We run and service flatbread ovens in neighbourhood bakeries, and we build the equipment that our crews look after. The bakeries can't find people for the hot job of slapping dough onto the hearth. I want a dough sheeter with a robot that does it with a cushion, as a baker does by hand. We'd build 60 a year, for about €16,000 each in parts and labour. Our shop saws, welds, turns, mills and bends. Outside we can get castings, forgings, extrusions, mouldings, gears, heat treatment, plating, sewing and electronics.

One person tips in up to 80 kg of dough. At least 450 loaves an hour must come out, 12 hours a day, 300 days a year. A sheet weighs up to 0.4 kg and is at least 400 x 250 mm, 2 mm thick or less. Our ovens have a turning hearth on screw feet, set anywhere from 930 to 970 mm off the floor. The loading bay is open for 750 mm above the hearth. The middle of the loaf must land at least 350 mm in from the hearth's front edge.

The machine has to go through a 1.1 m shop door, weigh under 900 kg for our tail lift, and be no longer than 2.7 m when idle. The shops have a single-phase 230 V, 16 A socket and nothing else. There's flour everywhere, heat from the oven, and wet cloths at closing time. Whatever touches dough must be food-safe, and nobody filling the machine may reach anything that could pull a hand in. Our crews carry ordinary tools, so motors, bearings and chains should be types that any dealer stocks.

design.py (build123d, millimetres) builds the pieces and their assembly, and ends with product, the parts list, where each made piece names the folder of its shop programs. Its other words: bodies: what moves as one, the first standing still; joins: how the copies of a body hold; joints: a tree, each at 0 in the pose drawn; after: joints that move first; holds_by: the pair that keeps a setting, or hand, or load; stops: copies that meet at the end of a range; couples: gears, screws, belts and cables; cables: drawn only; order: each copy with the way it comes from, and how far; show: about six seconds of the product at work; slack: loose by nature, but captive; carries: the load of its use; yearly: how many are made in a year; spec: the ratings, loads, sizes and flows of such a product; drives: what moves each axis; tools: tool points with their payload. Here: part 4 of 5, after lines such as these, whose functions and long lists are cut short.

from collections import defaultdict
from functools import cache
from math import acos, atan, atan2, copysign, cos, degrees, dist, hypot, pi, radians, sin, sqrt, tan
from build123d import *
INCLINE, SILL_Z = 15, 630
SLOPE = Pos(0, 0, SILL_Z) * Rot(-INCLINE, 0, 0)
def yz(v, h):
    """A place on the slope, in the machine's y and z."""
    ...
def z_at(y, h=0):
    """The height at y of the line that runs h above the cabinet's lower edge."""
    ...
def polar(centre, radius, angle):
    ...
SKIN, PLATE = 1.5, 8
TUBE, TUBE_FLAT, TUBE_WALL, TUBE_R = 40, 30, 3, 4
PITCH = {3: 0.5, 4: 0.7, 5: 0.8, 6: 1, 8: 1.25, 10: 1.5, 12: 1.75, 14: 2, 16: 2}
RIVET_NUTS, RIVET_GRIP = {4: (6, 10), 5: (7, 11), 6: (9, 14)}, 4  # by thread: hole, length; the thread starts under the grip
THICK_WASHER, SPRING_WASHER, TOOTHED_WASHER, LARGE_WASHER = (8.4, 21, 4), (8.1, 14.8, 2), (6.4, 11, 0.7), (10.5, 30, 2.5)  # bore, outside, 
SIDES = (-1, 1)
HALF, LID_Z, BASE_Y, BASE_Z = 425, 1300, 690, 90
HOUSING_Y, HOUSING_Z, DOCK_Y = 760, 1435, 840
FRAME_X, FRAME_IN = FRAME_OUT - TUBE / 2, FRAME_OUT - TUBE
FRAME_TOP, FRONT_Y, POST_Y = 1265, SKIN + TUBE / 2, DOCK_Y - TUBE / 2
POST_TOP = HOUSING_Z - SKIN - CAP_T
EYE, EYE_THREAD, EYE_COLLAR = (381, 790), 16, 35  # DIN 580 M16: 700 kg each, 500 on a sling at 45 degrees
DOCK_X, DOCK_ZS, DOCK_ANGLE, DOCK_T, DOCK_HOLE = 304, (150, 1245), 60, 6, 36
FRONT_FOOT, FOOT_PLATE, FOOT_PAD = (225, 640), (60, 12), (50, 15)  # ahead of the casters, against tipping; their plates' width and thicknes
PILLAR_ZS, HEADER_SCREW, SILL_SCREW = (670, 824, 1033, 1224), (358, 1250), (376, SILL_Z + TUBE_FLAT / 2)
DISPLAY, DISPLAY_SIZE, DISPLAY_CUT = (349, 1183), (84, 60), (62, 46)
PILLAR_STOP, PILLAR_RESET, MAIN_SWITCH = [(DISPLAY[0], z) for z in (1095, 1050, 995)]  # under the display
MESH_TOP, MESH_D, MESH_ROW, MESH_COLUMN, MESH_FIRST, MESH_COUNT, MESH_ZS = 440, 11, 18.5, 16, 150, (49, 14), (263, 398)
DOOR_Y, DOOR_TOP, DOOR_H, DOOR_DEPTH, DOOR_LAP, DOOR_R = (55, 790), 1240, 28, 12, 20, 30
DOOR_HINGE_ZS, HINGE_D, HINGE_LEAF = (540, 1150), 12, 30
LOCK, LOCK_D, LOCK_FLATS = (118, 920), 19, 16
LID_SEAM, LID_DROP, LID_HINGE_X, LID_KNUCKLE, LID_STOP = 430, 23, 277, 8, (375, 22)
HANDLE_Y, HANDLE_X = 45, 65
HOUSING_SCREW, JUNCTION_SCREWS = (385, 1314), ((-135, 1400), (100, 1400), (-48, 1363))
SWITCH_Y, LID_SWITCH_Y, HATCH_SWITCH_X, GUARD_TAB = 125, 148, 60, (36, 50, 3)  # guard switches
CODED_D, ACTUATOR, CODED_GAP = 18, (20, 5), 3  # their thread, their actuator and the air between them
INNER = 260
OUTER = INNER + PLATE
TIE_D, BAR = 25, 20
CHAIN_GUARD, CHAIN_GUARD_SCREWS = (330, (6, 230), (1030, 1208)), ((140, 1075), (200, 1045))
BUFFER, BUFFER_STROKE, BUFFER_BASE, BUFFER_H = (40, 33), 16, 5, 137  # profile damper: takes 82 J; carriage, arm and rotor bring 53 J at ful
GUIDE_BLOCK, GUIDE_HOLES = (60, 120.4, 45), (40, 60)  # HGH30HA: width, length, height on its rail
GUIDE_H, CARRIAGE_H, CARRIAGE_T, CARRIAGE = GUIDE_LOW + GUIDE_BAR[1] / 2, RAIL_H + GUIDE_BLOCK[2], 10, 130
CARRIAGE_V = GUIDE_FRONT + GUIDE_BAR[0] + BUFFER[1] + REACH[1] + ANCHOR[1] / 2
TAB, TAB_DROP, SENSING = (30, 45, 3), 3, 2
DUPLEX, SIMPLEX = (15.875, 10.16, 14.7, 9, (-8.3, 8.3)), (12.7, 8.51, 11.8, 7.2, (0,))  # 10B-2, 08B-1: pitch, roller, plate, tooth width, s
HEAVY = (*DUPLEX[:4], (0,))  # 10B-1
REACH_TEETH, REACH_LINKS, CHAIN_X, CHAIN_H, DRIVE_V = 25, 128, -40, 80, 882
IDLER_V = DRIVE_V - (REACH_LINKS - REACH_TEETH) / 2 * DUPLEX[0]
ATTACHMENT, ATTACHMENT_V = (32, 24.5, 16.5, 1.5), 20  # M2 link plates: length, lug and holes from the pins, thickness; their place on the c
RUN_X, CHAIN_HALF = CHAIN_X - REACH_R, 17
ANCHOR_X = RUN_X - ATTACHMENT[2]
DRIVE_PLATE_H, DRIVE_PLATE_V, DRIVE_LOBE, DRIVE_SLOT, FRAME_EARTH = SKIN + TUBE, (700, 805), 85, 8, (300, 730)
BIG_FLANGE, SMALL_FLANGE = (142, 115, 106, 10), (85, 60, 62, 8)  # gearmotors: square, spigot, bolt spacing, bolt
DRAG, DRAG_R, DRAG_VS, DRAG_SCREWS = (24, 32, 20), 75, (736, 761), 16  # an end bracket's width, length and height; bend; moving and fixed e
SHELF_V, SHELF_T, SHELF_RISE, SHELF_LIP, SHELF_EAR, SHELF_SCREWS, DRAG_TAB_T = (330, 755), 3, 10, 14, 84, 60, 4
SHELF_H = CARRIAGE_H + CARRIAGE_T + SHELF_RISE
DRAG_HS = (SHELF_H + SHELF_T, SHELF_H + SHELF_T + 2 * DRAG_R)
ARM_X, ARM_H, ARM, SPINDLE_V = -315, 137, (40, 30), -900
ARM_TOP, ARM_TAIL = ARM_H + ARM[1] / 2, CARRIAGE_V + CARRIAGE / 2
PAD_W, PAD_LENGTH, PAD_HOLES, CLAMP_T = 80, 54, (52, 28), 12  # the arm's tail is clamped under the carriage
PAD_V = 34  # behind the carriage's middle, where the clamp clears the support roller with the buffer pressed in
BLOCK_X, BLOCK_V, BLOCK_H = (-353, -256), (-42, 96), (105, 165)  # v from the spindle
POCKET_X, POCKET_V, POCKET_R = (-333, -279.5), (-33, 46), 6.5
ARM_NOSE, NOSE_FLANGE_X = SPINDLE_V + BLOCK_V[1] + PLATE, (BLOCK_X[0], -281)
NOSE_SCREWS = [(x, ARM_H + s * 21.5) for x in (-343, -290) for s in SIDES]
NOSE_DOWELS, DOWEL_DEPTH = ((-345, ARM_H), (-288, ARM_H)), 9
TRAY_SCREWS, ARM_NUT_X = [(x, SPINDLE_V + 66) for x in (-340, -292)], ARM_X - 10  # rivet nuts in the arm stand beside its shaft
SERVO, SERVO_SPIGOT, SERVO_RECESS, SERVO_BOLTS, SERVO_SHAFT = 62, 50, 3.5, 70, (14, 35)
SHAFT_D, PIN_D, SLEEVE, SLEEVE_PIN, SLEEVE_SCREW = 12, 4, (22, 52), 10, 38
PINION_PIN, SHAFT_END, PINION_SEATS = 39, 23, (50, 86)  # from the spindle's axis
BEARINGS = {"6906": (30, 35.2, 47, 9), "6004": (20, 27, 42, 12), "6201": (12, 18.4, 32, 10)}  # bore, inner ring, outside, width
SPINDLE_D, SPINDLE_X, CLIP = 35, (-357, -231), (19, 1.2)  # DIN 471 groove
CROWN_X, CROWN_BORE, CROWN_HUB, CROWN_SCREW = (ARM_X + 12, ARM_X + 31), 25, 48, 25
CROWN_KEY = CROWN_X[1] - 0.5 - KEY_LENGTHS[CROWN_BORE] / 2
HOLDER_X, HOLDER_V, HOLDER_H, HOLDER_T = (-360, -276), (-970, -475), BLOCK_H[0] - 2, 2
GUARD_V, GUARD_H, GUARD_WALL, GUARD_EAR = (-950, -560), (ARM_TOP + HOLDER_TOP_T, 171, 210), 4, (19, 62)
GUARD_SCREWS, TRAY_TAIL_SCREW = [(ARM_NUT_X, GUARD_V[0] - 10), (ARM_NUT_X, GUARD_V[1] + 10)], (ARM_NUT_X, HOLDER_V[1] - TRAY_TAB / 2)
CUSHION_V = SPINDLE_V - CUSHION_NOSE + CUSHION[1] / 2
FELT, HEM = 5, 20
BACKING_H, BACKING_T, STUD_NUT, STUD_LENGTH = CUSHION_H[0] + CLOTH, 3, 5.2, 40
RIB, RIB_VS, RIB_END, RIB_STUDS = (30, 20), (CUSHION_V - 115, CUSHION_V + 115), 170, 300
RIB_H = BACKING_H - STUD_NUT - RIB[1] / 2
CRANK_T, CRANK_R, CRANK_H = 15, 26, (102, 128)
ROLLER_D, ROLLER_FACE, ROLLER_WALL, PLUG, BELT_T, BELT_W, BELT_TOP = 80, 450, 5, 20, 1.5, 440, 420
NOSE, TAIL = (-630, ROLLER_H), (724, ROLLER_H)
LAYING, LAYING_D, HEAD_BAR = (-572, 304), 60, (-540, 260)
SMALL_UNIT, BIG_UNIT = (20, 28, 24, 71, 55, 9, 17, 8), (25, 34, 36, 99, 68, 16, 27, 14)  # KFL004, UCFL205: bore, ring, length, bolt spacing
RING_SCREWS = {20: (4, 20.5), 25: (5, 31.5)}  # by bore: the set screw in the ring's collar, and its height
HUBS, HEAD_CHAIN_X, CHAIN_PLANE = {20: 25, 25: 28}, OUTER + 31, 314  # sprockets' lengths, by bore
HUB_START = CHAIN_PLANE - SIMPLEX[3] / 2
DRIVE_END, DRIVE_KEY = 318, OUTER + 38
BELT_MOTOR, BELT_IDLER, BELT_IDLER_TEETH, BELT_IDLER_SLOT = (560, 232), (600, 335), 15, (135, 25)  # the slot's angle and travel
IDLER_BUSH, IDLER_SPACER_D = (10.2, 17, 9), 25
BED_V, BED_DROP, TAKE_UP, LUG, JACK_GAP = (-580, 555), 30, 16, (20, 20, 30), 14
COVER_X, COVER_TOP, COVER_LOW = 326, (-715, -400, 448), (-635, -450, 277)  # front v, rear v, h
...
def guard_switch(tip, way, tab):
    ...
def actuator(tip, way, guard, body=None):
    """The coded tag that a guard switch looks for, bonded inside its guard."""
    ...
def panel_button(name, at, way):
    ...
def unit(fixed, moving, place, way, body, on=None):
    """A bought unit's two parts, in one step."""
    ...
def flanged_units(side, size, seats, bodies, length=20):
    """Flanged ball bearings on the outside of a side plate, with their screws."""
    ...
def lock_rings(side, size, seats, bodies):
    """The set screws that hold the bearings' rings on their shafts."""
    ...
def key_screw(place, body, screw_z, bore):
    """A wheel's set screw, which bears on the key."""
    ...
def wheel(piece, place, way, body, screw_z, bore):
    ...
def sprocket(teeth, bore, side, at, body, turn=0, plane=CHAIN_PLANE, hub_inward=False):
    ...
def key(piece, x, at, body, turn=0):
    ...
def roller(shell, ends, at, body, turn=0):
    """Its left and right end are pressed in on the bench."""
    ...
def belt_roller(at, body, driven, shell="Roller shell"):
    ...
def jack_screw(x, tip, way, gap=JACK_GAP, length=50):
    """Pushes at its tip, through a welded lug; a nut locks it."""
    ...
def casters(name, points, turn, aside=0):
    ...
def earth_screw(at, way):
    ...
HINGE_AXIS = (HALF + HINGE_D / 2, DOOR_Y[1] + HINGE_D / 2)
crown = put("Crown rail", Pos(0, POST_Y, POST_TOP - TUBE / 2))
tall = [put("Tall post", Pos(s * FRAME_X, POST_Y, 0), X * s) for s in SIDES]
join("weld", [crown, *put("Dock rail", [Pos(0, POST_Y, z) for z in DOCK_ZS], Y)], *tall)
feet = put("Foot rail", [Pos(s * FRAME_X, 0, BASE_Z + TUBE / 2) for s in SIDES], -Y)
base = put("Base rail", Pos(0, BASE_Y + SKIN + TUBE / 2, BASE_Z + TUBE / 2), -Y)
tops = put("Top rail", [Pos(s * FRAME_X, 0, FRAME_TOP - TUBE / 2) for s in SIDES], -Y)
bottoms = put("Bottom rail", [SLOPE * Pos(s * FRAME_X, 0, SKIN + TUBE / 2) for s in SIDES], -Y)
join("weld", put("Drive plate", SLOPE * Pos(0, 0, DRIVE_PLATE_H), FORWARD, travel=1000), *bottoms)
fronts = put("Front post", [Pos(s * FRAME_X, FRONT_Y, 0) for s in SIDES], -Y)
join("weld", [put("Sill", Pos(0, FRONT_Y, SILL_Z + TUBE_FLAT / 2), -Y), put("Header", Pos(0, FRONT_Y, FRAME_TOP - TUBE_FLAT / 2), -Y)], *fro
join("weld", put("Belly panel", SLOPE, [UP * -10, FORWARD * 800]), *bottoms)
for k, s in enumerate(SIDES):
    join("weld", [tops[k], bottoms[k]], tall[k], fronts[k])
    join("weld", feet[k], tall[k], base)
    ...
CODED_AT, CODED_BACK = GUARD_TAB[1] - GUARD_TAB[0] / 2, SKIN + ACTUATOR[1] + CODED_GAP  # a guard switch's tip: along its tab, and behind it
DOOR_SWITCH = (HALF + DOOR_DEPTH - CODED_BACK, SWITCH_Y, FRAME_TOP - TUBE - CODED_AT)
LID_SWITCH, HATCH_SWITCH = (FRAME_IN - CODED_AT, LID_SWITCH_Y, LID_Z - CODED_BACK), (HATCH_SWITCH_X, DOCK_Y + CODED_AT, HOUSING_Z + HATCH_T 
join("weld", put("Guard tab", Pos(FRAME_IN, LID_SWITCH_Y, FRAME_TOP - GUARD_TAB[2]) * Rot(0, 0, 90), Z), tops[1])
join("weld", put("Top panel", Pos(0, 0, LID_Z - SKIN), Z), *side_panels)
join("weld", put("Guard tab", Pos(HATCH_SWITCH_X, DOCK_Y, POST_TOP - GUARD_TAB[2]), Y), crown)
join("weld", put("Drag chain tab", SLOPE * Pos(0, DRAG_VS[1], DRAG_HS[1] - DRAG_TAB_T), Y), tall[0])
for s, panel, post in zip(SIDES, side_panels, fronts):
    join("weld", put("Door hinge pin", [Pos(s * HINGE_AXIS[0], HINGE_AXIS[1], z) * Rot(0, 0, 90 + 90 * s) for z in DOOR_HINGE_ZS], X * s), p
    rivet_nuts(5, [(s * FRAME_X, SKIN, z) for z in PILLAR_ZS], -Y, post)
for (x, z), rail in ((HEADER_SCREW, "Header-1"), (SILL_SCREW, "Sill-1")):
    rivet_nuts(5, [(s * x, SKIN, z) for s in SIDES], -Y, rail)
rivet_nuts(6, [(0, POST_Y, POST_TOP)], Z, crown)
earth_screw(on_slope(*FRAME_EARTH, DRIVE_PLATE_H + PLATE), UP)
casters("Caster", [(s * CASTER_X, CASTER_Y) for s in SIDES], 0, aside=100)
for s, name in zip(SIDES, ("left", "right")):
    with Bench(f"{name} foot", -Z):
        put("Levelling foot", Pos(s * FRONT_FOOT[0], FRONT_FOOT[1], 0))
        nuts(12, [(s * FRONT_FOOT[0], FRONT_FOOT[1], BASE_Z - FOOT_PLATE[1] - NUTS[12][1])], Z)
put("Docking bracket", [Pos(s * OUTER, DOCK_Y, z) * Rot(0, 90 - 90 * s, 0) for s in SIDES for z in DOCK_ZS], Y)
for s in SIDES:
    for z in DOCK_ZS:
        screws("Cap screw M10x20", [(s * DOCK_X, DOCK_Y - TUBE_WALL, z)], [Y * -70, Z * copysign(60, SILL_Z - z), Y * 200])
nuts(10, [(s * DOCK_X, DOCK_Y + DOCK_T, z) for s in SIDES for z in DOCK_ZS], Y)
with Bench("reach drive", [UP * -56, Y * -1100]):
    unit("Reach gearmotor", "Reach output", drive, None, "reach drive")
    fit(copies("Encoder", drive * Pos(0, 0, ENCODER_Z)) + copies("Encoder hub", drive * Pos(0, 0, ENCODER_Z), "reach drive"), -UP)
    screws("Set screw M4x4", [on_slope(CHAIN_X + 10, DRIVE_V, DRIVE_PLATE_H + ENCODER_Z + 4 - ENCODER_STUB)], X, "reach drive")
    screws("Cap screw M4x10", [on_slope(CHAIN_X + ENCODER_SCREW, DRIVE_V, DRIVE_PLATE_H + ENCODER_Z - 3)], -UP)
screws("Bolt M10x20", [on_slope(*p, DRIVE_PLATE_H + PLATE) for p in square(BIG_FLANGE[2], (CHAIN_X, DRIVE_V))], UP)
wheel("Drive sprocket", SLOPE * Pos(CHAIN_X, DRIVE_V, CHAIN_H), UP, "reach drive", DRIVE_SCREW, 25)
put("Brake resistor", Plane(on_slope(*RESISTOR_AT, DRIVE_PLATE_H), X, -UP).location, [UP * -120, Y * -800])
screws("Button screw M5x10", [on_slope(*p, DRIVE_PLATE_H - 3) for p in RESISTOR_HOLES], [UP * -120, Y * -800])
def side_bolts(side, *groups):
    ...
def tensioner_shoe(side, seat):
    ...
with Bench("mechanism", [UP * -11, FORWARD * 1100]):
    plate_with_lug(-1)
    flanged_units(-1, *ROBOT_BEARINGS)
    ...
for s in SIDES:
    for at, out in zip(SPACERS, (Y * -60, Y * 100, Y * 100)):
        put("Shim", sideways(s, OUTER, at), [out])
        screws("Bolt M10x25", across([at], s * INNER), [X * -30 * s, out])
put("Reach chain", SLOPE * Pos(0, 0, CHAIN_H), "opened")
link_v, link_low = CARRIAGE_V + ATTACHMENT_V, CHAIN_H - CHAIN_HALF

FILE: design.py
put("Attachment plate", SLOPE * Pos(RUN_X, link_v, CHAIN_H + CHAIN_HALF), [X * -40, UP * -200], "carriage")
put("Attachment spacer", [SLOPE * Pos(ANCHOR_X, CARRIAGE_V + v, link_low) for v in ATTACHMENT_HOLES], -UP, "carriage")
put("Attachment plate", SLOPE * Pos(RUN_X, link_v, link_low - ATTACHMENT[3]), -UP, "carriage")
screws("Cap screw M5x50", [on_slope(ANCHOR_X, CARRIAGE_V + v, link_low - ATTACHMENT[3]) for v in ATTACHMENT_HOLES], -UP, "carriage")

# 5. The arm, with its bevel drive, holder and cushion
arm = SLOPE * Pos(ARM_X, 0, ARM_H)
apex = arm * Pos(0, SPINDLE_V, 0)
pinion = apex * Plane((0, 0, 0), x_dir=Z, z_dir=Y).location
SPINDLE = yz(SPINDLE_V, ARM_H)
CROWN_TURN = 90 - INCLINE


def spindle(x):
    return sideways(1, x, SPINDLE, CROWN_TURN)


def ball_bearing(name, place, way, body):
    inner, outer = copies(f"Bearing {name} inner", place, body), copies(f"Bearing {name} outer", place, "carriage")
    fit(inner + outer, way)
    join("press", outer, "Spindle block-1")
    return inner


with Bench("arm", [UP * -25, FORWARD * 1500]):
    tube_name = put("Arm tube", arm, body="carriage")
    join("weld", [put("Arm pad", arm * Pos(0, CARRIAGE_V + PAD_V, ARM[1] / 2), UP, "carriage"), put("Nose flange", arm * Pos(0, ARM_NOSE - PLATE, 0), FORWARD, "carriage"),
                  put("Servo flange", arm * Pos(0, ARM_TAIL, 0), -FORWARD, "carriage")], tube_name)
    rivet_nuts(5, [on_slope(*GUARD_SCREWS[1], ARM_TOP)], UP, tube_name, "carriage")
    rivet_nuts(5, [on_slope(*TRAY_TAIL_SCREW, ARM_TOP - ARM[1])], -UP, tube_name, "carriage")
    with Bench("spindle block", FORWARD):
        put("Spindle block", apex, body="carriage")
        join("press", put("Dowel", [facing(on_slope(x, SPINDLE_V + BLOCK_V[1] - DOWEL_DEPTH, h), -FORWARD) for x, h in NOSE_DOWELS], -FORWARD, "carriage"), "Spindle block-1")
        join("press", ball_bearing("6201", pinion * Pos(0, 0, PINION_SEATS[0]), -FORWARD, "turn shaft"), "Turn shaft-1")
        put("Bearing spacer", pinion * Pos(0, 0, PINION_SEATS[0] + BEARINGS["6201"][3]), -FORWARD, "carriage")
        join("press", ball_bearing("6201", pinion * Pos(0, 0, PINION_SEATS[1]), -FORWARD, "turn shaft"), "Turn shaft-1")
        join("press", ball_bearing("6004", spindle(BLOCK_X[0]), -X, "cushion"), "Spindle-1")
    screws("Cap screw M6x20", [on_slope(x, ARM_NOSE, h) for x, h in NOSE_SCREWS], -FORWARD, "carriage")
    put("Pinion spacer", pinion * Pos(0, 0, POCKET_V[1]), [FORWARD * 20, UP * 60], "turn shaft")
    put("Bevel pinion", pinion, UP, "turn shaft")
    with Bench("turn shaft", -FORWARD):
        put("Turn shaft", pinion, body="turn shaft")
        put("Shaft coupling", pinion * Pos(0, 0, SLEEVE_V - SPINDLE_V) * Rot(0, 0, 90), -FORWARD, "turn shaft")
        join("press", put("Pin", facing(on_slope(ARM_X, SLEEVE_V + SLEEVE_PIN, ARM_H - 10), UP), UP, "turn shaft"), "Turn shaft-1")
    join("press", put("Pin", facing(on_slope(ARM_X, SPINDLE_V + PINION_PIN, ARM_H - 10), UP), UP, "turn shaft"), "Turn shaft-1")
    put("Bevel wheel", spindle(ARM_X), [X * 4.4, UP * 80], "cushion")
    with Bench("spindle", X):
        put("Spindle", spindle(0), body="cushion")
        join("weld", put("Spindle crank", SLOPE * Pos(SPINDLE_X[1] - CRANK_T, 0, 0), X, "cushion"), "Spindle-1")
        join("weld", put("Cushion rib", [SLOPE * Pos(0, v, RIB_H) for v in RIB_VS], X, "cushion"), "Spindle crank-1")
        join("press", ball_bearing("6906", spindle(BLOCK_X[1] - BEARINGS["6906"][3]), -X, "cushion"), "Spindle-1")
        key("Key 8x7x28", CROWN_KEY, SPINDLE, "cushion", CROWN_TURN)
    key_screw(spindle(ARM_X), "cushion", CROWN_SCREW, CROWN_BORE)
    join("snap", put("Circlip", spindle(BLOCK_X[0] - CLIP[1]), -X, "cushion"), "Spindle-1")
    servo = arm * Plane((0, ARM_TAIL + PLATE, 0), x_dir=X, z_dir=-Y).location
    fit(copies("Servo gearmotor", servo, "carriage") + copies("Servo output", servo, "turn shaft"), -FORWARD)
    screws("Cap screw M5x20", [on_slope(ARM_X + x, ARM_TAIL + PLATE + 14, ARM_H + h) for x, h in SERVO_SCREWS], -FORWARD, "carriage")
    screws("Set screw M4x4", [on_slope(ARM_X - SLEEVE[0] / 2, SLEEVE_V + SLEEVE_SCREW, ARM_H)], -X, "turn shaft")
    put("Holder tray", SLOPE * Pos(0, 0, HOLDER_H), -UP, "carriage")
    screws("Button screw M5x10", [on_slope(*p, HOLDER_H) for p in TRAY_SCREWS], -UP, "carriage")
    screws("Button screw M5x12", [on_slope(*TRAY_TAIL_SCREW, ARM_TOP - ARM[1] - HOLDER_T)], -UP, "carriage")
    rivet_nuts(5, [on_slope(*GUARD_SCREWS[0], GUARD_H[0])], UP, put("Holder top", SLOPE * Pos(0, 0, ARM_TOP), UP, "carriage"), "carriage")
    put("Holder guard", SLOPE, UP, "carriage")
    for name, at in zip(("Cap screw M5x16", "Cap screw M5x20"), GUARD_SCREWS):
        screws(name, [on_slope(*at, GUARD_H[0] + 6)], UP, "carriage")
    with Bench("cushion", UP):
        cushion = SLOPE * Pos(0, CUSHION_V, 0)
        backing = put("Cushion backing", cushion * Pos(0, 0, BACKING_H), body="cushion")
        join("press", put("Stud", [facing(on_slope(x, CUSHION_V + v, BACKING_H + BACKING_T), -UP) for x, v in STUDS], UP, "cushion"), backing)
        nuts(6, [on_slope(x, CUSHION_V + v, BACKING_H) for x, v in STUDS], -UP, "cushion")
        join("glue", put("Cushion pad", cushion, UP, "cushion"), backing)
        join("glue", put("Cushion felt", cushion, UP, "cushion"), "Cushion pad-1")
        put("Cushion cover", cushion, "tied", "cushion")
    screws("Wing nut", [on_slope(x, CUSHION_V + v, RIB_H - RIB[1] / 2) for x, v in STUDS], -UP, "cushion")
put("Arm clamp", arm * Pos(0, CARRIAGE_V + PAD_V, -ARM[1] / 2 - CLAMP_T), [UP * -30, X * -200], "carriage")
for name, rise in (("Toothed washer", 0), ("Cap screw M6x60", TOOTHED_WASHER[2])):
    screws(name, [on_slope(x, CARRIAGE_V + v, CARRIAGE_H + CARRIAGE_T + rise) for x, v in CLAMP_SCREWS], UP, "carriage")


def drag_chain_bracket(end, way, body=None):
    put("Drag chain bracket", SLOPE * Pos(DRAG_X, DRAG_VS[end], DRAG_HS[end]), way, body)
    screws("Button screw M4x8", [on_slope(DRAG_X, DRAG_VS[end] + s * DRAG_SCREWS / 2, DRAG_HS[end] + 3) for s in SIDES], way, body)


through_door = [UP * 45, FORWARD * 80, X * -200]
screws("Shelf spacer", [on_slope(x, CARRIAGE_V + v, SHELF_H - SHELF_RISE) for x, v in SHELF_HOLES], through_door, "carriage")
with Bench("shelf", through_door):
    put("Drag chain shelf", SLOPE * Pos(0, CARRIAGE_V, SHELF_H), body="carriage")
    drag_chain_bracket(0, UP, "carriage")
screws("Button screw M6x20", [on_slope(x, CARRIAGE_V + v, DRAG_HS[0]) for x, v in SHELF_HOLES], through_door, "carriage")
drag_chain_bracket(1, [UP * 30, Y * 200])
SUPPORT_END = OUTER + SUPPORT_STEP + ARM[0] + 0.6
with Bench("support roller", [UP * -8, FORWARD * 250]):
    put("Support bush", sideways(-1, OUTER, SUPPORT))
    put("Support roller", sideways(-1, -ARM_X - ARM[0] / 2, SUPPORT), -X, "support roller")
put("Large washer", sideways(-1, SUPPORT_END, SUPPORT), -X)
screws("Bolt M10x90", across([SUPPORT], -SUPPORT_END - LARGE_WASHER[2]), -X)
nuts(10, across([SUPPORT], -INNER), [X * 15, FORWARD * 400])

# 6. The belts' chains and their guards, the head's covers and the flap
idler = yz(*BELT_IDLER)
put("Idler spacer", sideways(-1, OUTER, idler), -X)
fit(copies("Belt idler ring", sideways(-1, OUTER + IDLER_SPACER, idler)) + copies("Belt idler", sideways(-1, CHAIN_PLANE, idler), "belt idler"), -X)
screws("Bolt M10x80", across([idler], -CHAIN_PLANE - IDLER_BUSH[2] / 2), -X)
nuts(10, across([idler], -INNER), [X * 24, FORWARD * -400])
put("Belt chain", sideways(1, -CHAIN_PLANE), "opened")
put("Head chain", sideways(1, -HEAD_CHAIN_X), "opened")
screws("Guard spacer", across(CHAIN_GUARD_SCREWS, -OUTER), -X)
put("Chain guard", Pos(-CHAIN_GUARD[0], 0, 0), -Y, travel=300)
screws("Cap screw M6x70", across(CHAIN_GUARD_SCREWS, -CHAIN_GUARD[0]), -X)
put("Left head cover", SLOPE * Pos(-COVER_X, 0, 0), -X)
with Bench("right head cover", X):
    put("Right head cover", SLOPE * Pos(COVER_X, 0, 0))
    panel_button("Stop button", on_slope(COVER_X, *HEAD_STOP), X)
put("Head chain guard", SLOPE * Pos(-OUTER, 0, 0), -X)
screws("Button screw M5x10", [on_slope(-OUTER - BRACKET_T, *p) for p in HEAD_GUARD_SCREWS], -X)
upper, lower = (yz(*p) for p in LINK_PINS)


def bracket_screws(x):
    screws("Cap screw M4x12", [on_slope(s * x, COVER_SCREWS[0], COVER_TOP[2] + BRACKET_T) for s in SIDES], UP)


with Bench("flap", FORWARD, 250):
    put("Head flap", SLOPE)
    for s in SIDES:
        put("Flap link", sideways(s, FLAP_X, upper, degrees(atan2(lower[1] - upper[1], lower[0] - upper[0]))), X * s)
        screws("Button screw M6x12", across([upper], s * (FLAP_X + LINK[1])), X * s)
        nuts(6, across([upper], s * (FLAP_X - SKIN)), X * -s)
    put("Flap bracket", [SLOPE * Pos(s * BRACKET_X, 0, 0) for s in SIDES], [FORWARD * 25, UP * 80])
    bracket_screws(BRACKET_X - BRACKET_HOLES / 2)
    nuts(4, [on_slope(s * (BRACKET_X - BRACKET_HOLES / 2), COVER_SCREWS[0], COVER_TOP[2] - SKIN) for s in SIDES], [UP * -12, FORWARD * -100])
bracket_screws(BRACKET_X + BRACKET_HOLES / 2)
screws("Button screw M4x8", [on_slope(s * (INNER + PLATE / 2), COVER_SCREWS[1], COVER_TOP[2]) for s in SIDES], UP)
for s in SIDES:
    put("Link spacer", sideways(-s, -INNER, lower), FORWARD, travel=250)
    screws("Cap screw M6x20", across([lower], s * FLAP_X), [X * -30 * s, FORWARD * 500])

# 7. The control box, the guard switches, the skins, the doors and the lid
put("Box foot", [sideways(1, OUTER, at) for at in BOX_FEET], X)
with Bench("control box", X):
    box = put("Control box", Pos(BOX_X[0], 0, 0))
    join("press", put("Earth stud", sideways(1, BOX_X[0], EARTH), -X), box)
    screws("Toothed washer", across([EARTH], BOX_X[0] + BOX_T), X)
    nuts(6, across([EARTH], BOX_X[0] + BOX_T + TOOTHED_WASHER[2]), X)
    rivet_nuts(4, across(RAIL_HOLES, BOX_X[0] + BOX_T), X, box)
    rivet_nuts(4, [(BOX_X[1] - 8, y, BOX_Z[0]) for y in BOX_LID_SCREWS], -Z, box)
    screws("Cable gland", flat(GLANDS, BOX_Z[0]), -Z)
    screws("Gland nut", flat(GLANDS, BOX_Z[0] + BOX_T), [Z * 15, X * 200])
    DEVICE_AT = {}
    for row, z in enumerate(RAIL_ZS):
        with Bench(f"rail {row + 1}", X):
            rail, y = put("DIN rail", sideways(1, BOX_X[0] + BOX_T, (sum(RAIL_Y) / 2, z))), RAIL_Y[0] + 28
            for name, (on, width, *_) in DEVICES.items():
                if on == row:
                    DEVICE_AT[name] = (y + width / 2, z)
                    join("snap", put(name, sideways(1, BOX_X[0] + BOX_T, DEVICE_AT[name]), X), rail)
                    y += width + (20 if row == 2 else 6)
    screws("Button screw M4x10", across(RAIL_HOLES, BOX_X[0] + BOX_T + 1), X)
    board = sideways(1, BOX_X[0] + BOX_T + DEVICES["Board carrier"][3], DEVICE_AT["Board carrier"])
    put("Brake board", board, X)
    put("Button screw M3x8", [board * Pos(*p, BOARD[2]) for p in BOARD_HOLES], X)
    join("snap", screws("Filter fan", FANS, Y) + screws("Outlet filter", OUTLETS, -Y), box)
screws("Cap screw M6x25", across(BOX_FEET, BOX_X[0] + BOX_T), X)
put("Control box lid", Pos(BOX_X[1] + 2 * SKIN, 0, 0), X)
screws("Button screw M4x10", [(BOX_X[1] - 8, y, BOX_Z[0] - SKIN) for y in BOX_LID_SCREWS], [Z * -12, X * 100])
for s in SIDES:
    guard_switch((s * DOOR_SWITCH[0], *DOOR_SWITCH[1:]), X * s, DOOR_SWITCH[0] - FRAME_X - GUARD_TAB[2])
guard_switch(LID_SWITCH, Z, LID_SWITCH[2] - FRAME_TOP)
guard_switch(HATCH_SWITCH, Z, HATCH_SWITCH[2] - POST_TOP)
put("Left pillar", Location(), [Y * -20, X * -200])
with Bench("right pillar", [Y * -60, X * 200]):
    put("Right pillar", Location())
    for name, (x, z) in (("Stop button", PILLAR_STOP), ("Reset button", PILLAR_RESET), ("Main switch", MAIN_SWITCH)):
        panel_button(name, (x, 0, z), -Y)
screws("Button screw M5x12", [(s * x, 0, z) for s in SIDES for x, z in (*[(FRAME_X, z) for z in PILLAR_ZS], HEADER_SCREW, SILL_SCREW)], -Y)
join("snap", put("Display", front_plane().location * Pos(*DISPLAY), -Y), "Right pillar-1")
put("Perforated panel", Pos(0, BASE_Y, 0), [Y * -100, Z * -30, Y * -800])
screws("Button screw M5x10", [(s * FRAME_X, BASE_Y, z) for s in SIDES for z in MESH_ZS], -Y)
with Bench("raised housing", [Y * -90, Z * 100]):
    put("Raised housing", Location())
    put("Junction box", Pos(0, HOUSING_Y + SKIN, 0), Y)
    screws("Button screw M5x10", [(x, HOUSING_Y, z) for x, z in JUNCTION_SCREWS], -Y)
screws("Button screw M5x10", [(s * HOUSING_SCREW[0], HOUSING_Y, HOUSING_SCREW[1]) for s in SIDES], -Y)
for s in SIDES:
    nuts(5, [(s * HOUSING_SCREW[0], HOUSING_Y + 2 * SKIN, HOUSING_SCREW[1])], [Y * 15, X * -60 * s, Y * 200])
put("Lifting eye", [Pos(s * EYE[0], EYE[1], HOUSING_Z - SKIN) * Rot(0, 0, turn) for s, turn in zip(SIDES, (0, 75))], Z)
for s, name in zip(SIDES, ("left", "right")):
    hinges = [Pos(s * HINGE_AXIS[0], HINGE_AXIS[1], z) for z in DOOR_HINGE_ZS]
    with Bench(f"{name} door", [Z * 22, X * s * 60]):
        leaf = put(f"{name.capitalize()} door", Pos(s * (HALF + DOOR_DEPTH), 0, 0), body=f"{name} door")
        join("weld", put("Door hinge barrel", [at * Rot(0, 0, -90) for at in hinges], Y, f"{name} door"), leaf)
        actuator((s * DOOR_SWITCH[0], *DOOR_SWITCH[1:]), X * s, leaf, f"{name} door")
        lock = sideways(s, HALF + DOOR_DEPTH, LOCK)
        unit("Lock housing", "Lock barrel", lock, X * s, f"{name} lock", f"{name} door")
        put("Lock nut", lock * Pos(0, 0, -SKIN - 5), X * -s, f"{name} door")
    put("Lock cam", lock * Pos(0, 0, -LOCK_GRIP - 2.1), [X * -80 * s, Z * 500], f"{name} lock")
    screws("Button screw M5x6", across([LOCK], s * (HALF + DOOR_DEPTH - LOCK_GRIP - 2.1)), [X * -80 * s, Z * 500], f"{name} lock")
LID_AXIS = (LID_SEAM, LID_Z + LID_KNUCKLE / 2 + 0.5)
with Bench("lid", Z):
    put("Lid", Pos(0, 0, LID_Z - SKIN), body="lid")
    put("Lid handle", Pos(0, HANDLE_Y, LID_Z), Z, "lid")
    screws("Button screw M5x10", [(s * HANDLE_X, HANDLE_Y, LID_Z - SKIN) for s in SIDES], -Z, "lid")
    put("Lid stop", [Pos(s * LID_STOP[0], LID_STOP[1], LID_Z - SKIN) for s in SIDES], -Z, "lid")
    screws("Button screw M5x10", [(s * LID_STOP[0], LID_STOP[1], LID_Z) for s in SIDES], Z, "lid")
    actuator(LID_SWITCH, Z, "Lid-1", "lid")
for s in SIDES:
    leaf, wing = unit("Lid hinge leaf", "Lid hinge wing", Pos(s * LID_HINGE_X, *LID_AXIS), Z, "lid")
    join("weld", leaf, "Top panel-1")
    join("weld", wing, "Lid-1")


def meshed(teeth, toward, mate_teeth, mate_turn, near):
    """The turn, close to near, that puts a gap where the mate, lying at the angle toward, has a tooth."""
    pitch, phase = 360 / teeth, (toward + 180 - mate_turn) * mate_teeth / 360
    turn = toward - (0.5 - phase) * pitch
    return turn + round((near - turn) / pitch) * pitch


MIDDLE_TURN = meshed(GAUGE_TEETH[1], 270, PINION_TEETH, 270, 90)
GAUGE_TURNS = (meshed(GAUGE_TEETH[0], 180, PINION_TEETH, MIDDLE_TURN, 0), MIDDLE_TURN, 270)
FEED_TURNS, CUTTER_TURN = (180, meshed(FEED_TEETH, 180, FEED_TEETH, 180, 60)), 180
ROLLERS = list(zip((*FEED, *GAUGE), (*FEED_TURNS, *GAUGE_TURNS), ("front hopper roller", "rear hopper roller", "first gauge roller", "middle gauge roller", "last gauge roller")))
GEARS = (("Hopper gear", None), ("Hopper gear", None), (None, "First gauge gear"), ("Middle gauge gear", "Gauge pinion"), ("Gauge pinion", None))  # on each roller's left and right end
LONG_ENDS = ("rear hopper roller", "last gauge roller")  # on their right, for the torque limiter and the motor's chain
JACKS = (  # the bearings that jack screws set: from where, the housing's half width, the gap to the lug, the screw's length
    (FEED[1], 0, BIG_UNIT[4] / 2, JACK_GAP, 50), (GAUGE[2], 270, BIG_UNIT[4] / 2, JACK_GAP, 50), (OUTFEED[1], 180 + OUTFEED_SLOT, SMALL_UNIT[4] / 2, OUTFEED_SLACK + OUTFEED_SPARE, 80))
SHEETER_BOLTS = (("Bolt M10x30", SHEETER_TIES), ("Bolt M8x25", [*SCRAPER_BARS, *PANEL_BARS]))


def sheeter_side(side):
    plate = put("Sheeter plate", Pos(side * (OUTER - SHEETER_PLATE / 2) - SHEETER_PLATE / 2, 0, 0))
    join("weld", put("Cover standoff", [sideways(side, OUTER, at) for at in STANDOFFS], X * side), plate)
    join("weld", put("Jack lug", [sideways(side, OUTER, polar(at, half + gap + LUG[1] / 2, angle), angle + 90) for at, angle, half, gap, _ in JACKS], X * side), plate)
    put("Skid", Pos(side * (OUTER + TUBE / 2), SKID_Y, BASE_Z + TUBE / 2) * Rot(0, 0, 90 + 90 * side), X * side)
    screws("Cap screw M10x20", [(side * (OUTER + TUBE_WALL), SKID_Y + y, BASE_Z + TUBE / 2) for y in SKID_BOLTS], X * side)
    casters("Braked caster", [(side * (OUTER + TUBE / 2), SKID_Y + y) for y in SKID_CASTERS], 180)
    tensioner_shoe(side, SHEETER_TENSIONERS[side > 0])

SHEETER_BEARINGS = ((BIG_UNIT, SHEETER_UNITS, [*[body for *_, body in ROLLERS], "cutter"]), (SMALL_UNIT, OUTFEED_UNITS[:1], ["outfeed nose"]), (SMALL_UNIT, OUTFEED_UNITS[1:], ["outfeed tail"]))


def sheeter_bearings(side):
    """The outfeed's tail is bolted through its slots."""
    for bearings, length in zip(SHEETER_BEARINGS, (None, 20, 40)):
        flanged_units(side, *bearings, length)
    for name, x in (("Thick washer", SHEETER_INNER), ("Nut M8", SHEETER_INNER - THICK_WASHER[2])):
        screws(name, across(unit_bolts(SMALL_UNIT, *OUTFEED_UNITS[1]), side * x), [X * -15 * side, Y * 400])


# 8. The sheeter, built between its plates and docked
with Bench("sheeter", Y):
    sheeter_side(-1)
    sheeter_bearings(-1)
    for (at, turn, body), gears in zip(ROLLERS, GEARS):
        ends = ["Sheeting gear end" if gear else "Sheeting chain end" for gear in gears]
        roller("Sheeting shell", (ends[0], "Sheeting drive end") if body in LONG_ENDS else ends, at, body, turn)
    with Bench("cutter", X):
        place = sideways(-1, 0, CUTTER, CUTTER_TURN)
        put("Cutter shaft", place, body="cutter")
        put("Cutter blade", place * Plane((CUTTER_FLAT, 0, 0), x_dir=-Z, z_dir=X).location, -Y, "cutter")
        screws("Cap screw M6x12", [(x, CUTTER[0] - CUTTER_FLAT - BLADE_T, CUTTER[1]) for x in BLADE_SCREWS], -Y, "cutter")
    belt_roller(OUTFEED[0], "outfeed nose", driven=False, shell="Anvil shell")
    belt_roller(OUTFEED[1], "outfeed tail", driven=True)
    for k, (bar, (_, tilt, sense)) in enumerate(zip(SCRAPER_BARS, SCRAPERS)):
        with Bench(f"scraper {k + 1}", X):
            place = Pos(0, *bar) * Rot(tilt, 0, 0) * Rot(0, 0, 90 - 90 * sense)
            put("Square bar", place)
            put("Scraper", place * Pos(0, 0, BAR / 2), Plane(place).z_dir)
            put("Countersunk screw M5x16", [place * Pos(s * BAR_SCREW_X, 0, BAR / 2 + SCRAPER[1]) for s in SIDES], Plane(place).z_dir)
    put("Square bar", [Pos(0, *at) * Rot(-90, 0, 0) for at in PANEL_BARS], X)
    put("Sheeter tie bar", [Pos(0, *at) for at in SHEETER_TIES], X)
    side_bolts(-1, *SHEETER_BOLTS)
    with Bench("right sheeter plate", X):
        sheeter_side(1)
        unit("Sheeter gearmotor", "Sheeter output", sideways(1, SHEETER_INNER, SHEETER_MOTOR, 180), -X, "sheeter drive")
        side_bolts(1, ("Bolt M10x25", square(BIG_FLANGE[2], SHEETER_MOTOR)))
        proximity_switch((BELT_W / 2 + SENSING, *CUTTER_SWITCH), -X, SHEETER_INNER - BELT_W / 2 - SENSING)
        earth_screw((OUTER, *SHEETER_EARTH), X)
    side_bolts(1, *SHEETER_BOLTS)
    sheeter_bearings(1)
    for s in SIDES:
        for bearings in SHEETER_BEARINGS:
            lock_rings(s, *bearings)
        for at, angle, half, gap, length in JACKS:
            jack_screw(s * (OUTER + LUG[0] / 2 + 1), polar(at, half, angle), Vector(0, *polar((0, 0), 1, angle)), gap, length)
    put("Outfeed belt", sideways(1, 0), "wound")  # spliced with the tail slid in; the jack screws then tension and track it
    DRIVEN = {}
    for (at, turn, body), teeth, side in zip(ROLLERS[2:], (17, 25, 17), (1, -1, -1)):
        key("Key 8x7x28", side * CHAIN_KEY, at, body, turn)
        DRIVEN[body, side] = sprocket(teeth, 25, side, at, body, turn)
    for (at, turn, body), piece, start in ((ROLLERS[1], "Torque limiter", HUB_START), (ROLLERS[4], "Motor sprocket", CHAIN_PLANE - HEAVY[3] / 2)):
        key("Key 8x7x45", LONG_KEY_X, at, body, turn)
        DRIVEN[body, 1] = wheel(piece, sideways(1, start, at, turn), X, body, LONG_SCREW, 25)
    DRIVEN["sheeter drive", 1] = wheel("Motor sprocket", sideways(-1, -SHEETER_INNER - MOTOR_HUB_END, SHEETER_MOTOR, 180), X, "sheeter drive", LONG_SCREW, 25)
    key("Key 8x7x20", -CUTTER_KEY[0], CUTTER, "cutter", CUTTER_TURN)
    DRIVEN["cutter", -1] = sprocket(17, 25, -1, CUTTER, "cutter", CUTTER_TURN)
    key("Key 6x6x20", -DRIVE_KEY, OUTFEED[1], "outfeed tail")
    DRIVEN["outfeed tail", -1] = sprocket(13, 20, -1, OUTFEED[1], "outfeed tail", hub_inward=True)
    for (at, turn, body), gears in zip(ROLLERS, GEARS):
        for gear, side in zip(gears, SIDES):
            if gear:
                key("Key 8x7x28", side * GEAR_KEY, at, body, turn)
                wheel(gear, sideways(side, GEAR_X, at, turn), X * side, body, GEAR_SCREW, 25)
    for name, side in (("Motor chain", 1), ("Hopper chain", 1), ("Cutter chain", -1), ("Outfeed chain", -1)):
        put(name, sideways(1, side * CHAIN_PLANE), "opened")
for s in SIDES:
    for z, out in zip(DOCK_ZS, ([Z * -40, Y * 900], [Z * 300])):
        screws("Bolt M10x35", [(s * SHEETER_INNER, DOCK_Y + DOCK_HOLE, z)], [X * -45 * s, *out])
    nuts(10, [(s * (OUTER + DOCK_T), DOCK_Y + DOCK_HOLE, z) for z in DOCK_ZS], X * s)

# 9. The sheeter's skins and hopper
with Bench("back panel", Y):
    put("Sheeter back", Location())
    panel_button("Stop button", (BACK_BUTTON[0], SHEETER_BACK, BACK_BUTTON[1]), Y)
    screws("Cable gland", [BACK_GLAND], Y)
    screws("Gland nut", [Vector(BACK_GLAND) - Y * SKIN], -Y)
screws("Button screw M5x10", [(s * BAR_SCREW_X, SHEETER_BACK, PANEL_ZS[1]) for s in SIDES], Y)
GRID_AXIS = (HOPPER_Y, GRID_Z + GRID_T + LID_KNUCKLE / 2 + 0.5)
REAR_RIM = Plane((0, HOPPER_Y + HOPPER_RIM[1], HOPPER_Z), x_dir=X, z_dir=(0, sin(HOPPER_LEANS[1]), cos(HOPPER_LEANS[1])))  # y looks out of the rear wall, and z up along it
GRID_SWITCH_RISE = REAR_RIM.to_local_coords(Vector(0, HOPPER_Y + GRID[1] + GRID_EAR[1], GRID_Z - GRID_EAR_R)).Z + GRID_EAR_R - ACTUATOR[1] - CODED_GAP
GRID_SWITCH = REAR_RIM.from_local_coords((0, CODED_AT, GRID_SWITCH_RISE))
with Bench("hopper", Z):
    walls = put("Hopper side", [Pos(0, HOPPER_Y, 0) * Rot(0, 0, turn) for turn in (0, 180)])
    join("weld", put("Hopper end", [Pos(0, HOPPER_Y, 0) * Rot(0, 0, turn) for turn in (0, 180)], Z), *walls)
    join("weld", put("Sheeter deck", Pos(0, 0, HOUSING_Z - SKIN), -Z), *walls, "Hopper end-1", "Hopper end-2")
    join("weld", put("Guard tab", REAR_RIM.offset(GRID_SWITCH_RISE - GRID_SWITCH_OUT - GUARD_TAB[2]).location, Y), "Hopper end-1")
    grid = put("Hopper grid", Pos(0, HOPPER_Y, GRID_Z) * Rot(0, 0, 180), Z)
    join("weld", grid, *walls)
    flap = put("Hopper flap", Pos(0, HOPPER_Y, GRID_Z), Z, "hopper flap")
    for s in SIDES:
        leaf, wing = unit("Lid hinge leaf", "Lid hinge wing", Pos(s * GRID_HINGE_X, *GRID_AXIS) * Rot(0, 0, 180), Z, "hopper flap")
        join("weld", leaf, grid)
        join("weld", wing, flap)
    join("glue", put("Guard actuator", facing(GRID_SWITCH + REAR_RIM.z_dir * CODED_GAP, REAR_RIM.z_dir), REAR_RIM.y_dir, "hopper flap"), flap)
    put("Guard switch nut", facing(GRID_SWITCH - REAR_RIM.z_dir * GRID_SWITCH_OUT, REAR_RIM.z_dir), REAR_RIM.y_dir)
    put("Guard switch", facing(GRID_SWITCH, REAR_RIM.z_dir), -REAR_RIM.z_dir)
screws("Button screw M5x10", [(s * BAR_SCREW_X, SHEETER_BACK + SKIN, PANEL_ZS[0]) for s in SIDES], Y)
with Bench("hatch", [Z * 25, Y * -300]):
    hatch = put("Hatch", Pos(0, 0, HOUSING_Z))
    join("weld", put("Hatch spacer", Pos(0, POST_Y, POST_TOP), -Z), hatch)
    actuator(HATCH_SWITCH, Z, hatch)
screws("Hatch knob", [(0, POST_Y, HOUSING_Z + HATCH_T)], Z)
put("Left sheeter cover", Pos(-HALF, 0, 0), -X)
with Bench("right cover", X):
    put("Right sheeter cover", Pos(HALF, 0, 0))
    panel_button("Stop button", (HALF, *SIDE_BUTTON), X)
for s in SIDES:
    screws("Cover knob", across(STANDOFFS[:3], s * HALF), X * s)
    screws("Button screw M6x12", across(STANDOFFS[3:], s * HALF), X * s)
PLUG_AT = Vector(-HALF - 22, 850, 1105)
put("Mains plug", Pos(PLUG_AT), -X, "plug")


def phased(wheels, *turns):
    return tuple((*wheel, turn) for wheel, turn in zip(wheels, turns))


CHAINS = {
    "Reach chain": (DUPLEX, (((CHAIN_X, DRIVE_V), REACH_TEETH, 0), ((CHAIN_X, IDLER_V), REACH_TEETH, 0))),
    "Belt chain": (SIMPLEX, phased(BELT_WHEELS, 180 - INCLINE, 0, 0, 0)),
    "Head chain": (SIMPLEX, ((yz(*NOSE), 17, 0), (yz(*LAYING), 13, 0))),
    "Motor chain": (HEAVY, phased(MOTOR_WHEELS, 180, GAUGE_TURNS[2])),
    "Hopper chain": (SIMPLEX, ((GAUGE[0], 17, GAUGE_TURNS[0]), (FEED[1], LIMITER_TEETH, FEED_TURNS[1]))),
    "Cutter chain": (SIMPLEX, phased(CUTTER_WHEELS, GAUGE_TURNS[1], CUTTER_TURN)),
    "Outfeed chain": (SIMPLEX, phased(OUTFEED_WHEELS, GAUGE_TURNS[2], 0))}

# ---------------------------------------------------------------- the product

STAINLESS, STEEL, ALUMINIUM = "stainless steel 304", "mild steel S235", "aluminium 6061-T6"
MADE = {
    (STAINLESS, "stainless steel"): (
        "Front post, Tall post, Top rail, Bottom rail, Foot rail, Sill, Header, Dock rail, Crown rail, Base rail, Foot plate, Foot strap, Post cap, Plate spacer, Switch tab, Guard tab, Drive plate, "
        "Side panel, Belly panel, Left pillar, Right pillar, Perforated panel, Top panel, Lid, Raised housing, Left door, Right door, Tie bar, Sensor bar, Rail bed, "
        "Caster sleeve, Guard spacer, Sheeter tie bar, Square bar, Drag chain tab, Drag chain shelf, Shelf spacer, Attachment spacer, Idler spacer, Bearing spacer, "
        "Arm tube, Arm pad, Arm clamp, Nose flange, Servo flange, Spindle, Spindle crank, Cushion rib, Roller shell, Anvil shell, Roller idle end, Roller drive end, Duster shaft, Belt bed, Head cheek, "
        "Left head cover, Right head cover, Head chain guard, Head flap, Flap bracket, Flap link, Link spacer, Box foot, Sheeting shell, Sheeting chain end, Sheeting drive end, "
        "Cutter shaft, Hopper side, Hopper end, Hopper grid, Hopper flap, Sheeter deck, Hatch, Hatch spacer, Sheeter back, Left sheeter cover, Right sheeter cover"),
    (STEEL, "dark grey paint"): "Mechanism plate, Jack lug, Sheeter plate, Skid, Docking bracket, Cover standoff",
    (STEEL, "blackened steel"): "Front guide bar, Rear guide bar, Carriage plate, Chain anchor, Support bush",
    ("structural steel S355", "blackened steel"): "Idler bracket",
    ("steel DC01", "#4d5066 paint"): "Holder tray, Holder top",
    ("steel DC01", "dark grey paint"): "Chain guard, Idler guard",
    ("galvanised steel DX51D", "zinc steel"): "Control box, Control box lid",
    ("steel C45", "steel"): "First gauge gear, Middle gauge gear, Gauge pinion, Hopper gear",
    ("hardened shaft steel", "steel"): "Turn shaft",
    ("stainless steel 420", "stainless steel"): "Cutter blade, Sheeting gear end",
    (ALUMINIUM, "aluminium"): "Spindle block, Head beam, Duster disc",
    (ALUMINIUM, "#4a4846 anodised aluminium"): "Laying roller",
    ("aluminium 5052-H32", "aluminium"): "Cushion backing, Duster shell, Duster cover",
    ("aluminium A356", "aluminium"): "Holder guard",
    ("acetal (POM)", "white plastic"): "Scraper",
    ("acetal (POM)", "dark grey plastic"): "Support roller, Chain tensioner",
    ("foam", "cream plastic"): "Cushion pad",
    ("felt", "grey felt"): "Cushion felt",
    ("fabric", "white fabric"): "Cushion cover",
    ("FR4", "green plastic"): "Brake board"}


def thread(male, d, a, b, pitch=None):
    return {"male": male, "d": d, "pitch": pitch or PITCH[d], "from": a, "to": b}


def tapped(d, points, z0, z1):
    return [thread(False, d, (*p, z0), (*p, z1)) for p in points]


def bought(name, finish="steel", grams=None, threads=None, material=None):
    extra = {"grams": grams, "threads": threads, "material": material}
    return {"bought": name, "finish": finish, **{k: v for k, v in extra.items() if v}}


def motor(name, case, output, grams, threads):
    return {case: bought(name, "#5b6c7d paint", grams, threads, "aluminium"), output: bought(name, grams=round(0.06 * grams))}


def cross_thread(radius, z):
    return [thread(False, 6, (radius, 0, z), (10, 0, z))]


LINKS = {"Reach chain": REACH_LINKS, "Belt chain": 164, "Head chain": 30, "Motor chain": 86, "Hopper chain": 60, "Cutter chain": 70, "Outfeed chain": 48}
PIECES = {name: {"folder": name.lower().replace(" ", "_"), "material": material, "finish": finish} for (material, finish), names in MADE.items() for name in names.split(", ")}
CHAIN_SIZES = {DUPLEX: "10B-2 duplex", HEAVY: "10B-1", SIMPLEX: "08B-1"}
for name in PLACES:
    kind, _, size = name.rpartition(" ")
    if kind in SCREWS:
        PIECES[name] = {"bought": f"{SCREWS[kind]} {size}"}
    elif kind == "Nut":
        PIECES[name] = {"bought": f"ISO4032 {size}"}
    elif kind == "Rivet nut":
        d = int(size[1:])
        PIECES[name] = bought(f"stainless blind rivet nut {size}, knurled, reduced head", "stainless steel", threads=tapped(d, [(0, 0)], -RIVET_GRIP, -RIVET_NUTS[d][1]))
    elif size in ("inner", "outer"):
        PIECES[name] = {"bought": kind.upper()}
    elif name.startswith("Sprocket"):
        teeth = int(name.split()[1])
        PIECES[name] = bought(f"sprocket 08B-1, {teeth} hardened teeth, bore {size} with keyway", threads=cross_thread(sprocket_hub(teeth) / 2, SPROCKET_SCREW))
    elif kind == "Key":
        PIECES[name] = bought(f"parallel key DIN 6885 A {size}")
    elif name in CHAINS:
        PIECES[name] = bought(f"roller chain {CHAIN_SIZES[CHAINS[name][0]]}, {LINKS[name]} links with the joining link", "blackened steel")
    elif name in DEVICES:
        PIECES[name] = bought(DEVICES[name][5], "light grey plastic" if DEVICES[name][0] < 2 else "dark grey plastic", DEVICES[name][4], tapped(3, BOARD_HOLES, 22, 14) if name == "Board carrier" else None)
for size, (name, grams, (bore, ring, *_)) in {"Small": ("flanged ball bearing unit KFL004", 130, SMALL_UNIT), "Big": ("flanged ball bearing unit UCFL205", 520, BIG_UNIT)}.items():
    d, height = RING_SCREWS[bore]
    PIECES |= {f"{size} bearing housing": bought(name, "#35526e paint", grams), f"{size} bearing ring": bought(name, threads=[thread(False, d, (0, ring / 2, height), (0, bore / 2, height))])}
CASTERS = {"Caster": "heavy swivel caster 75 mm, stem M12, 300 kg", "Braked caster": "heavy swivel caster 75 mm with pedal brake, stem M12, 300 kg"}
PIECES |= {
    **motor("geared motor 1.1 kW 230 V three-phase, worm 7.5:1, 187 rpm, with 24 V spring brake", "Reach gearmotor", "Reach output", 21000,
            tapped(10, square(BIG_FLANGE[2]), 0, -12) + tapped(4, [(ENCODER_SCREW, 0)], ENCODER_Z, ENCODER_Z + 10)),
    **motor("geared motor 0.37 kW 230 V three-phase, worm 15:1, 93 rpm, with encoder", "Belt gearmotor", "Belt output", 8200, tapped(8, square(SMALL_FLANGE[2]), 0, -12)),
    **motor("geared motor 0.75 kW 230 V three-phase, worm 40:1, 35 rpm", "Sheeter gearmotor", "Sheeter output", 16000, tapped(10, square(BIG_FLANGE[2]), 0, -12)),
    **motor("geared servo motor 200 W 230 V, planetary 20:1, with 24 V brake and absolute multi-turn encoder", "Servo gearmotor", "Servo output", 2500, None),
    "Encoder": bought("hollow-shaft encoder 58 mm, 1024 pulses, 24 V", "black plastic", 200),
    "Encoder hub": bought("hollow-shaft encoder 58 mm, 1024 pulses, 24 V", threads=[thread(False, 4, (9, 0, 4 - ENCODER_STUB), (6, 0, 4 - ENCODER_STUB))]),
    "Drive sprocket": bought("duplex sprocket 10B-2, 25 hardened teeth, bore 25 with keyway", threads=cross_thread(30, DRIVE_SCREW)),
    "Idler sprocket": bought("duplex idler sprocket 10B-2, 25 teeth, on ball bearings"), "Idler ring": bought("duplex idler sprocket 10B-2, 25 teeth, on ball bearings"),
    "Attachment plate": bought("outer plate of a 10B-2 attachment link M2", "blackened steel"),
    "Buffer": bought(f"elastomer profile damper {BUFFER[0]} x {BUFFER[1]}, 82 J, stroke {BUFFER_STROKE}", "black rubber", material="TPE"),
    "Brake resistor": bought("braking resistor 100 ohm 150 W in aluminium, with thermal switch", "aluminium", 250),
    "Drag chain bracket": bought("end bracket of a drag chain 24 x 20, bend radius 75, with strain relief", "black plastic", material="PA6"),
    **{name: bought("idler sprocket 08B-1, 15 teeth, on a ball bearing") for name in ("Belt idler", "Belt idler ring")},
    "Motor sprocket": bought("sprocket 10B-1, 25 hardened teeth, long hub, bore 25 with keyway", threads=cross_thread(sprocket_hub(MOTOR_TEETH) / 2, LONG_SCREW)),
    "Torque limiter": bought("friction torque limiter set to 200 Nm, with plate wheel 08B-1, 38 teeth, bore 25 with keyway", threads=cross_thread(LIMITER_HUB / 2, LONG_SCREW)),
    **{f"Bearing 6906 {ring}": bought("deep-groove ball bearing 6906 2RS, 30 x 47 x 9") for ring in ("inner", "outer")},
    "Guide rail": bought("profile rail HGR30, 870 long", grams=3890),
    "Guide block": bought("ball guide block HGH30HA with wipers", grams=1160, threads=tapped(8, square(GUIDE_HOLES), GUIDE_BLOCK[2], GUIDE_BLOCK[2] - 10)),
    "Bevel pinion": bought("bevel gear, module 2, 15 hardened teeth"),
    "Bevel wheel": bought("bevel gear, module 2, 30 hardened teeth, bore 25 with keyway", threads=cross_thread(CROWN_HUB / 2, CROWN_SCREW)),
    "Shaft coupling": bought("rigid sleeve coupling 22 x 52, bores 12 and 14", threads=[thread(False, 4, (-SLEEVE[0] / 2, 0, SLEEVE_SCREW), (-SERVO_SHAFT[0] / 2, 0, SLEEVE_SCREW))]),
    "Pinion spacer": bought("spacer sleeve 12.2 x 16 x 4"), "Shim": bought("stainless shim washer 10.2 x 25 x 2", "stainless steel"),
    "Pin": bought("coiled spring pin ISO 8748 4 x 20, heavy duty, hardened", material="spring steel"), "Dowel": {"bought": "ISO2338 6x16"}, "Stud": {"bought": f"STUD M6x{STUD_LENGTH}"}, "Earth stud": {"bought": "STUD M6x20"}, "Wing nut": {"bought": "DIN315 M6"},
    "Circlip": bought("circlip DIN 471 20 x 1.2", "blackened steel", material="spring steel"), "Thick washer": bought("thick washer DIN 7349 M8"), "Large washer": bought("large washer ISO 7093 M10"),
    **{name: bought("food-grade conveyor belt 440 x 1.5, spliced", "white plastic", material="TPU") for name in ("Transfer belt", "Outfeed belt")},
    "Sieve": bought("stainless sieve mesh, cut and rolled", "#4b4540 paint", 250),
    **{f"{name} fork": bought(what, "zinc steel", threads=[thread(True, 12, (0, 0, 0), (0, 0, 55))]) for name, what in CASTERS.items()},
    **{f"{name} wheel": bought(what, "grey plastic", material="PA6") for name, what in CASTERS.items()},
    "Lifting eye": bought("lifting eye DIN 580 M16", "zinc steel", threads=[thread(True, EYE_THREAD, (0, 0, 0), (0, 0, -EYE_SHANK))]),
    "Levelling foot": bought("levelling foot 50 mm, stem M12 x 75", "zinc steel", threads=[thread(True, 12, (0, 0, FOOT_PAD[1]), (0, 0, BASE_Z))]),
    **{f"Door hinge {part}": bought("weld-on lift-off hinge 12 x 60", "stainless steel", material=STAINLESS) for part in ("pin", "barrel")},
    **{f"Lid hinge {part}": bought("weld-on butt hinge 50 x 40", "stainless steel", material=STAINLESS) for part in ("leaf", "wing")},
    "Lock housing": bought("quarter-turn cam lock M19", "chrome", threads=[thread(True, LOCK_D, (0, 0, 0), (0, 0, -LOCK_GRIP), 1)]),
    "Lock barrel": bought("quarter-turn cam lock M19", "dark grey paint", threads=tapped(5, [(0, 0)], -LOCK_GRIP - 2.1, 6.9 - LOCK_GRIP)),
    "Lock cam": bought("lock cam 54 mm"),
    **{name: bought(f"lock nut M{d} x {pitch}", threads=[thread(False, d, (0, 0, 0), (0, 0, 5), pitch)])
       for name, d, pitch in (("Lock nut", LOCK_D, 1), ("Gland nut", 20, 1.5), ("Button nut", 22, 1), ("Sensor nut", 12, 1), ("Guard switch nut", CODED_D, 1))},
    "Lid stop": bought("rubber foot 16 mm with M5 insert", "black rubber", threads=tapped(5, [(0, 0)], 0, -12), material="rubber NBR"),
    "Lid handle": bought("rail handle, 130 mm centres", "stainless steel", threads=tapped(5, [(s * HANDLE_X, 0) for s in SIDES], 0, 12)),
    **{name: bought(f"knurled knob screw M6 x {length}", "stainless steel", threads=[thread(True, 6, (0, 0, 0), (0, 0, -length))]) for name, length in (("Hatch knob", 45), ("Cover knob", 12))},
    "Display": bought("operator display with four keys, 24 V 2 W", "#33383a plastic", 120),
    **{name: bought(what, finish, 60, [thread(True, 22, (0, 0, 0), (0, 0, -45), 1)]) for name, what, finish in (
        ("Stop button", "emergency stop button 22 mm, two break contacts", "red plastic"), ("Reset button", "push button 22 mm, one make contact", "blue plastic"),
        ("Main switch", "lockable main switch 22 mm, 2 pole 230 V 25 A", "red plastic"))},
    **{name: bought(what, "nickel", grams, [thread(True, d, (0, 0, 0), (0, 0, -50), 1)]) for name, what, d, grams in (
        ("Proximity switch", "inductive proximity switch M12, 24 V", 12, 40), ("Photocell", "laser photocell M12 with background suppression, resolves 0.3 mm at 50 mm, 24 V", 12, 40),
        ("Guard switch", "coded RFID safety switch M18, two monitored outputs, PL e, 24 V", CODED_D, 70))},
    "Guard actuator": bought("coded actuator of an RFID safety switch, 20 x 5", "yellow plastic", 3),
    "Junction box": bought("junction box with terminals", "light grey plastic", 300, [thread(False, 5, (x, 0, z), (x, 10, z)) for x, z in JUNCTION_SCREWS]),
    "Cable gland": bought("cable gland M20", "grey plastic", 10, [thread(True, 20, (0, 0, 0), (0, 0, -9), 1.5)]),

    "Filter fan": bought("filter fan 92 mm, 24 V 3 W, 20 m3/h", "light grey plastic", 260), "Outlet filter": bought("outlet filter 92 mm", "light grey plastic", 70),
    "Toothed washer": bought("serrated lock washer DIN 6798 A 6.4"), "Spring washer": bought("spring washer DIN 127 B8"),
    "DIN rail": bought("mounting rail EN 60715 35 x 7.5", "zinc steel"), "Mains plug": bought("earthed mains plug 230 V 16 A", "white plastic", 60)}


def laid(d, *corners, bend=3.5):
    """Straight runs between corners, each rounded by a bend of so many diameters."""
    corners = [Vector(p) for p in corners]
    ways = [(b - a).normalized() for a, b in zip(corners, corners[1:])]
    through = [["frame", corners[0], ways[0]]]
    for p, before, after in zip(corners[1:], ways, ways[1:]):
        cut = bend * d * tan(radians(before.get_angle(after)) / 2) + 1
        through += [["frame", p - before * cut, before], ["frame", p + after * cut, after]]
    return [*through, ["frame", corners[-1], ways[-1]]]


def draped(*points):
    """A free curve; the first and the last point only give its direction."""
    points = [Vector(p) for p in points]
    return [["frame", p, ((p - a).normalized() + (b - p).normalized()).normalized()] for a, p, b in zip(points, points[1:], points[2:])]


def cable(d, finish, through):
    return {"d": d, "finish": finish, "through": through}


def lead(gland, d, h, *corners, aside=0, finish="grey rubber", then=()):
    """From the terminal strip through a gland, down to h on the slope, and on by the corners; (x,) only steps across."""
    x, y = GLANDS[gland][0] + aside, GLANDS[gland][1]
    rest = [(*p, y, z_at(y, h)) if len(tuple(p)) == 1 else p for p in corners]
    return cable(d, finish, [*laid(d, (x, y, RAIL_ZS[0] - DEVICES["Terminal strip"][2] / 2), (x, y, z_at(y, h)), *rest), *then])


def wire(a, b, depth, finish):
    """Within the control box, from a terminal (device, place along it, 1 above or -1 below) to another."""
    x, ends = BOX_X[0] + BOX_T + depth, []
    for name, along, side in (a, b):
        y, z = DEVICE_AT[name]
        ends.append([(x, y + along, z + side * DEVICES[name][2] / 2), (x, y + along, WIRE_WAYS[DEVICES[name][0] - (side < 0)])])
    by_pass = [(x, WIRE_LANE, end[1][2]) for end in ends] if ends[0][1][2] != ends[1][1][2] else []
    return cable(3, finish, laid(3, *ends[0], *by_pass, *ends[1][::-1]))


def strip(gland, aside=0):
    return "Terminal strip", GLANDS[gland][1] + aside - DEVICE_AT["Terminal strip"][0], 1


def to_pillar(gland, d, h, y, at, depth=45, aside=0):
    """Up behind the right pillar, at y, and into what is set in it."""
    x, z = at
    return lead(gland, d, h, (x, y, z_at(y, 90)), (x, y, z), (x, depth, z), aside=aside)


def drag_loop():
    """From the fixed bracket round to the carriage's."""
    (moving, fixed), (low, high) = [v - DRAG[1] / 2 for v in DRAG_VS], [h + DRAG[2] / 2 for h in DRAG_HS]
    return [[body, on_slope(DRAG_X, v, h), way] for body, v, h, way in (
        ("frame", fixed, high, FORWARD), ("frame", LOOP_V, high, FORWARD), ("carriage", LOOP_V, low, -FORWARD), ("carriage", moving, low, -FORWARD))]


WIRE_WAYS, WIRE_LANE, LANE_X = (845, 985), 672, 205
SENSOR_TAIL, PLUG_V, LOOP_V, U_TURN_V = 58, ARM_TAIL + PLATE - SERVO_PLUG[2], 540, 770
HEAD_LANE, ENCODER_H = (243, 378), DRIVE_PLATE_H + ENCODER_Z - 19
EARTH_WIRE, BOND_H = "#9bb52c plastic", DRIVE_PLATE_H + PLATE + 4
SWITCH_TAIL = DOOR_SWITCH[0] - SENSOR_TAIL
COIL = ((-470, 800, 1400), (-432, 812, 1446), (-381, 815, 1450), (-335, 794, 1450), (-318, 736, 1421), (-355, 735, 1362), (-418, 738, 1345), (-462, 765, 1360))
INNER_COIL = ((-462, 792, 1405), (-430, 808, 1457), (-381, 812, 1461), (-336, 786, 1461), (-343, 732, 1410), (-381, 722, 1352), (-438, 735, 1296), (-454, 790, 1210))
MAINS_SIDE = ((700, 160), (782, 155), (960, 149), (1150, 140), (1330, 195), (1395, 381), (1285, 599), (1116, 868), (1015, 1138), (950, 1290))
BUTTON_BOX = (JUNCTION[1], HOUSING_Y + SKIN + JUNCTION[4] / 2)
LEAD_TIE, LEAD_LOOP, LEAD_END = (BACK_GLAND[0], 1590, 1500), 55, (100, 824, 1357)
GRID_LEAD = (  # down the hopper's rear wall, through the back panel, and forward to the junction box
    *[GRID_SWITCH - REAR_RIM.z_dir * (SENSOR_TAIL + run) for run in (0, 30)], LEAD_TIE, Vector(BACK_GLAND) + Y * LEAD_LOOP,
    (BACK_GLAND[0], LEAD_END[1], BACK_GLAND[2]), LEAD_END, (LEAD_END[0], HOUSING_Y + SKIN + JUNCTION[4], LEAD_END[2]))
HEM_CORNERS, CORD_BEND = [p[:2] for p in cushion_rim(HEM - 3)], 12  # the cover's drawcord runs round its hem
CORD = [(0, HEM_CORNERS[0][1]), *HEM_CORNERS[1:], HEM_CORNERS[0], (-3, HEM_CORNERS[0][1])]
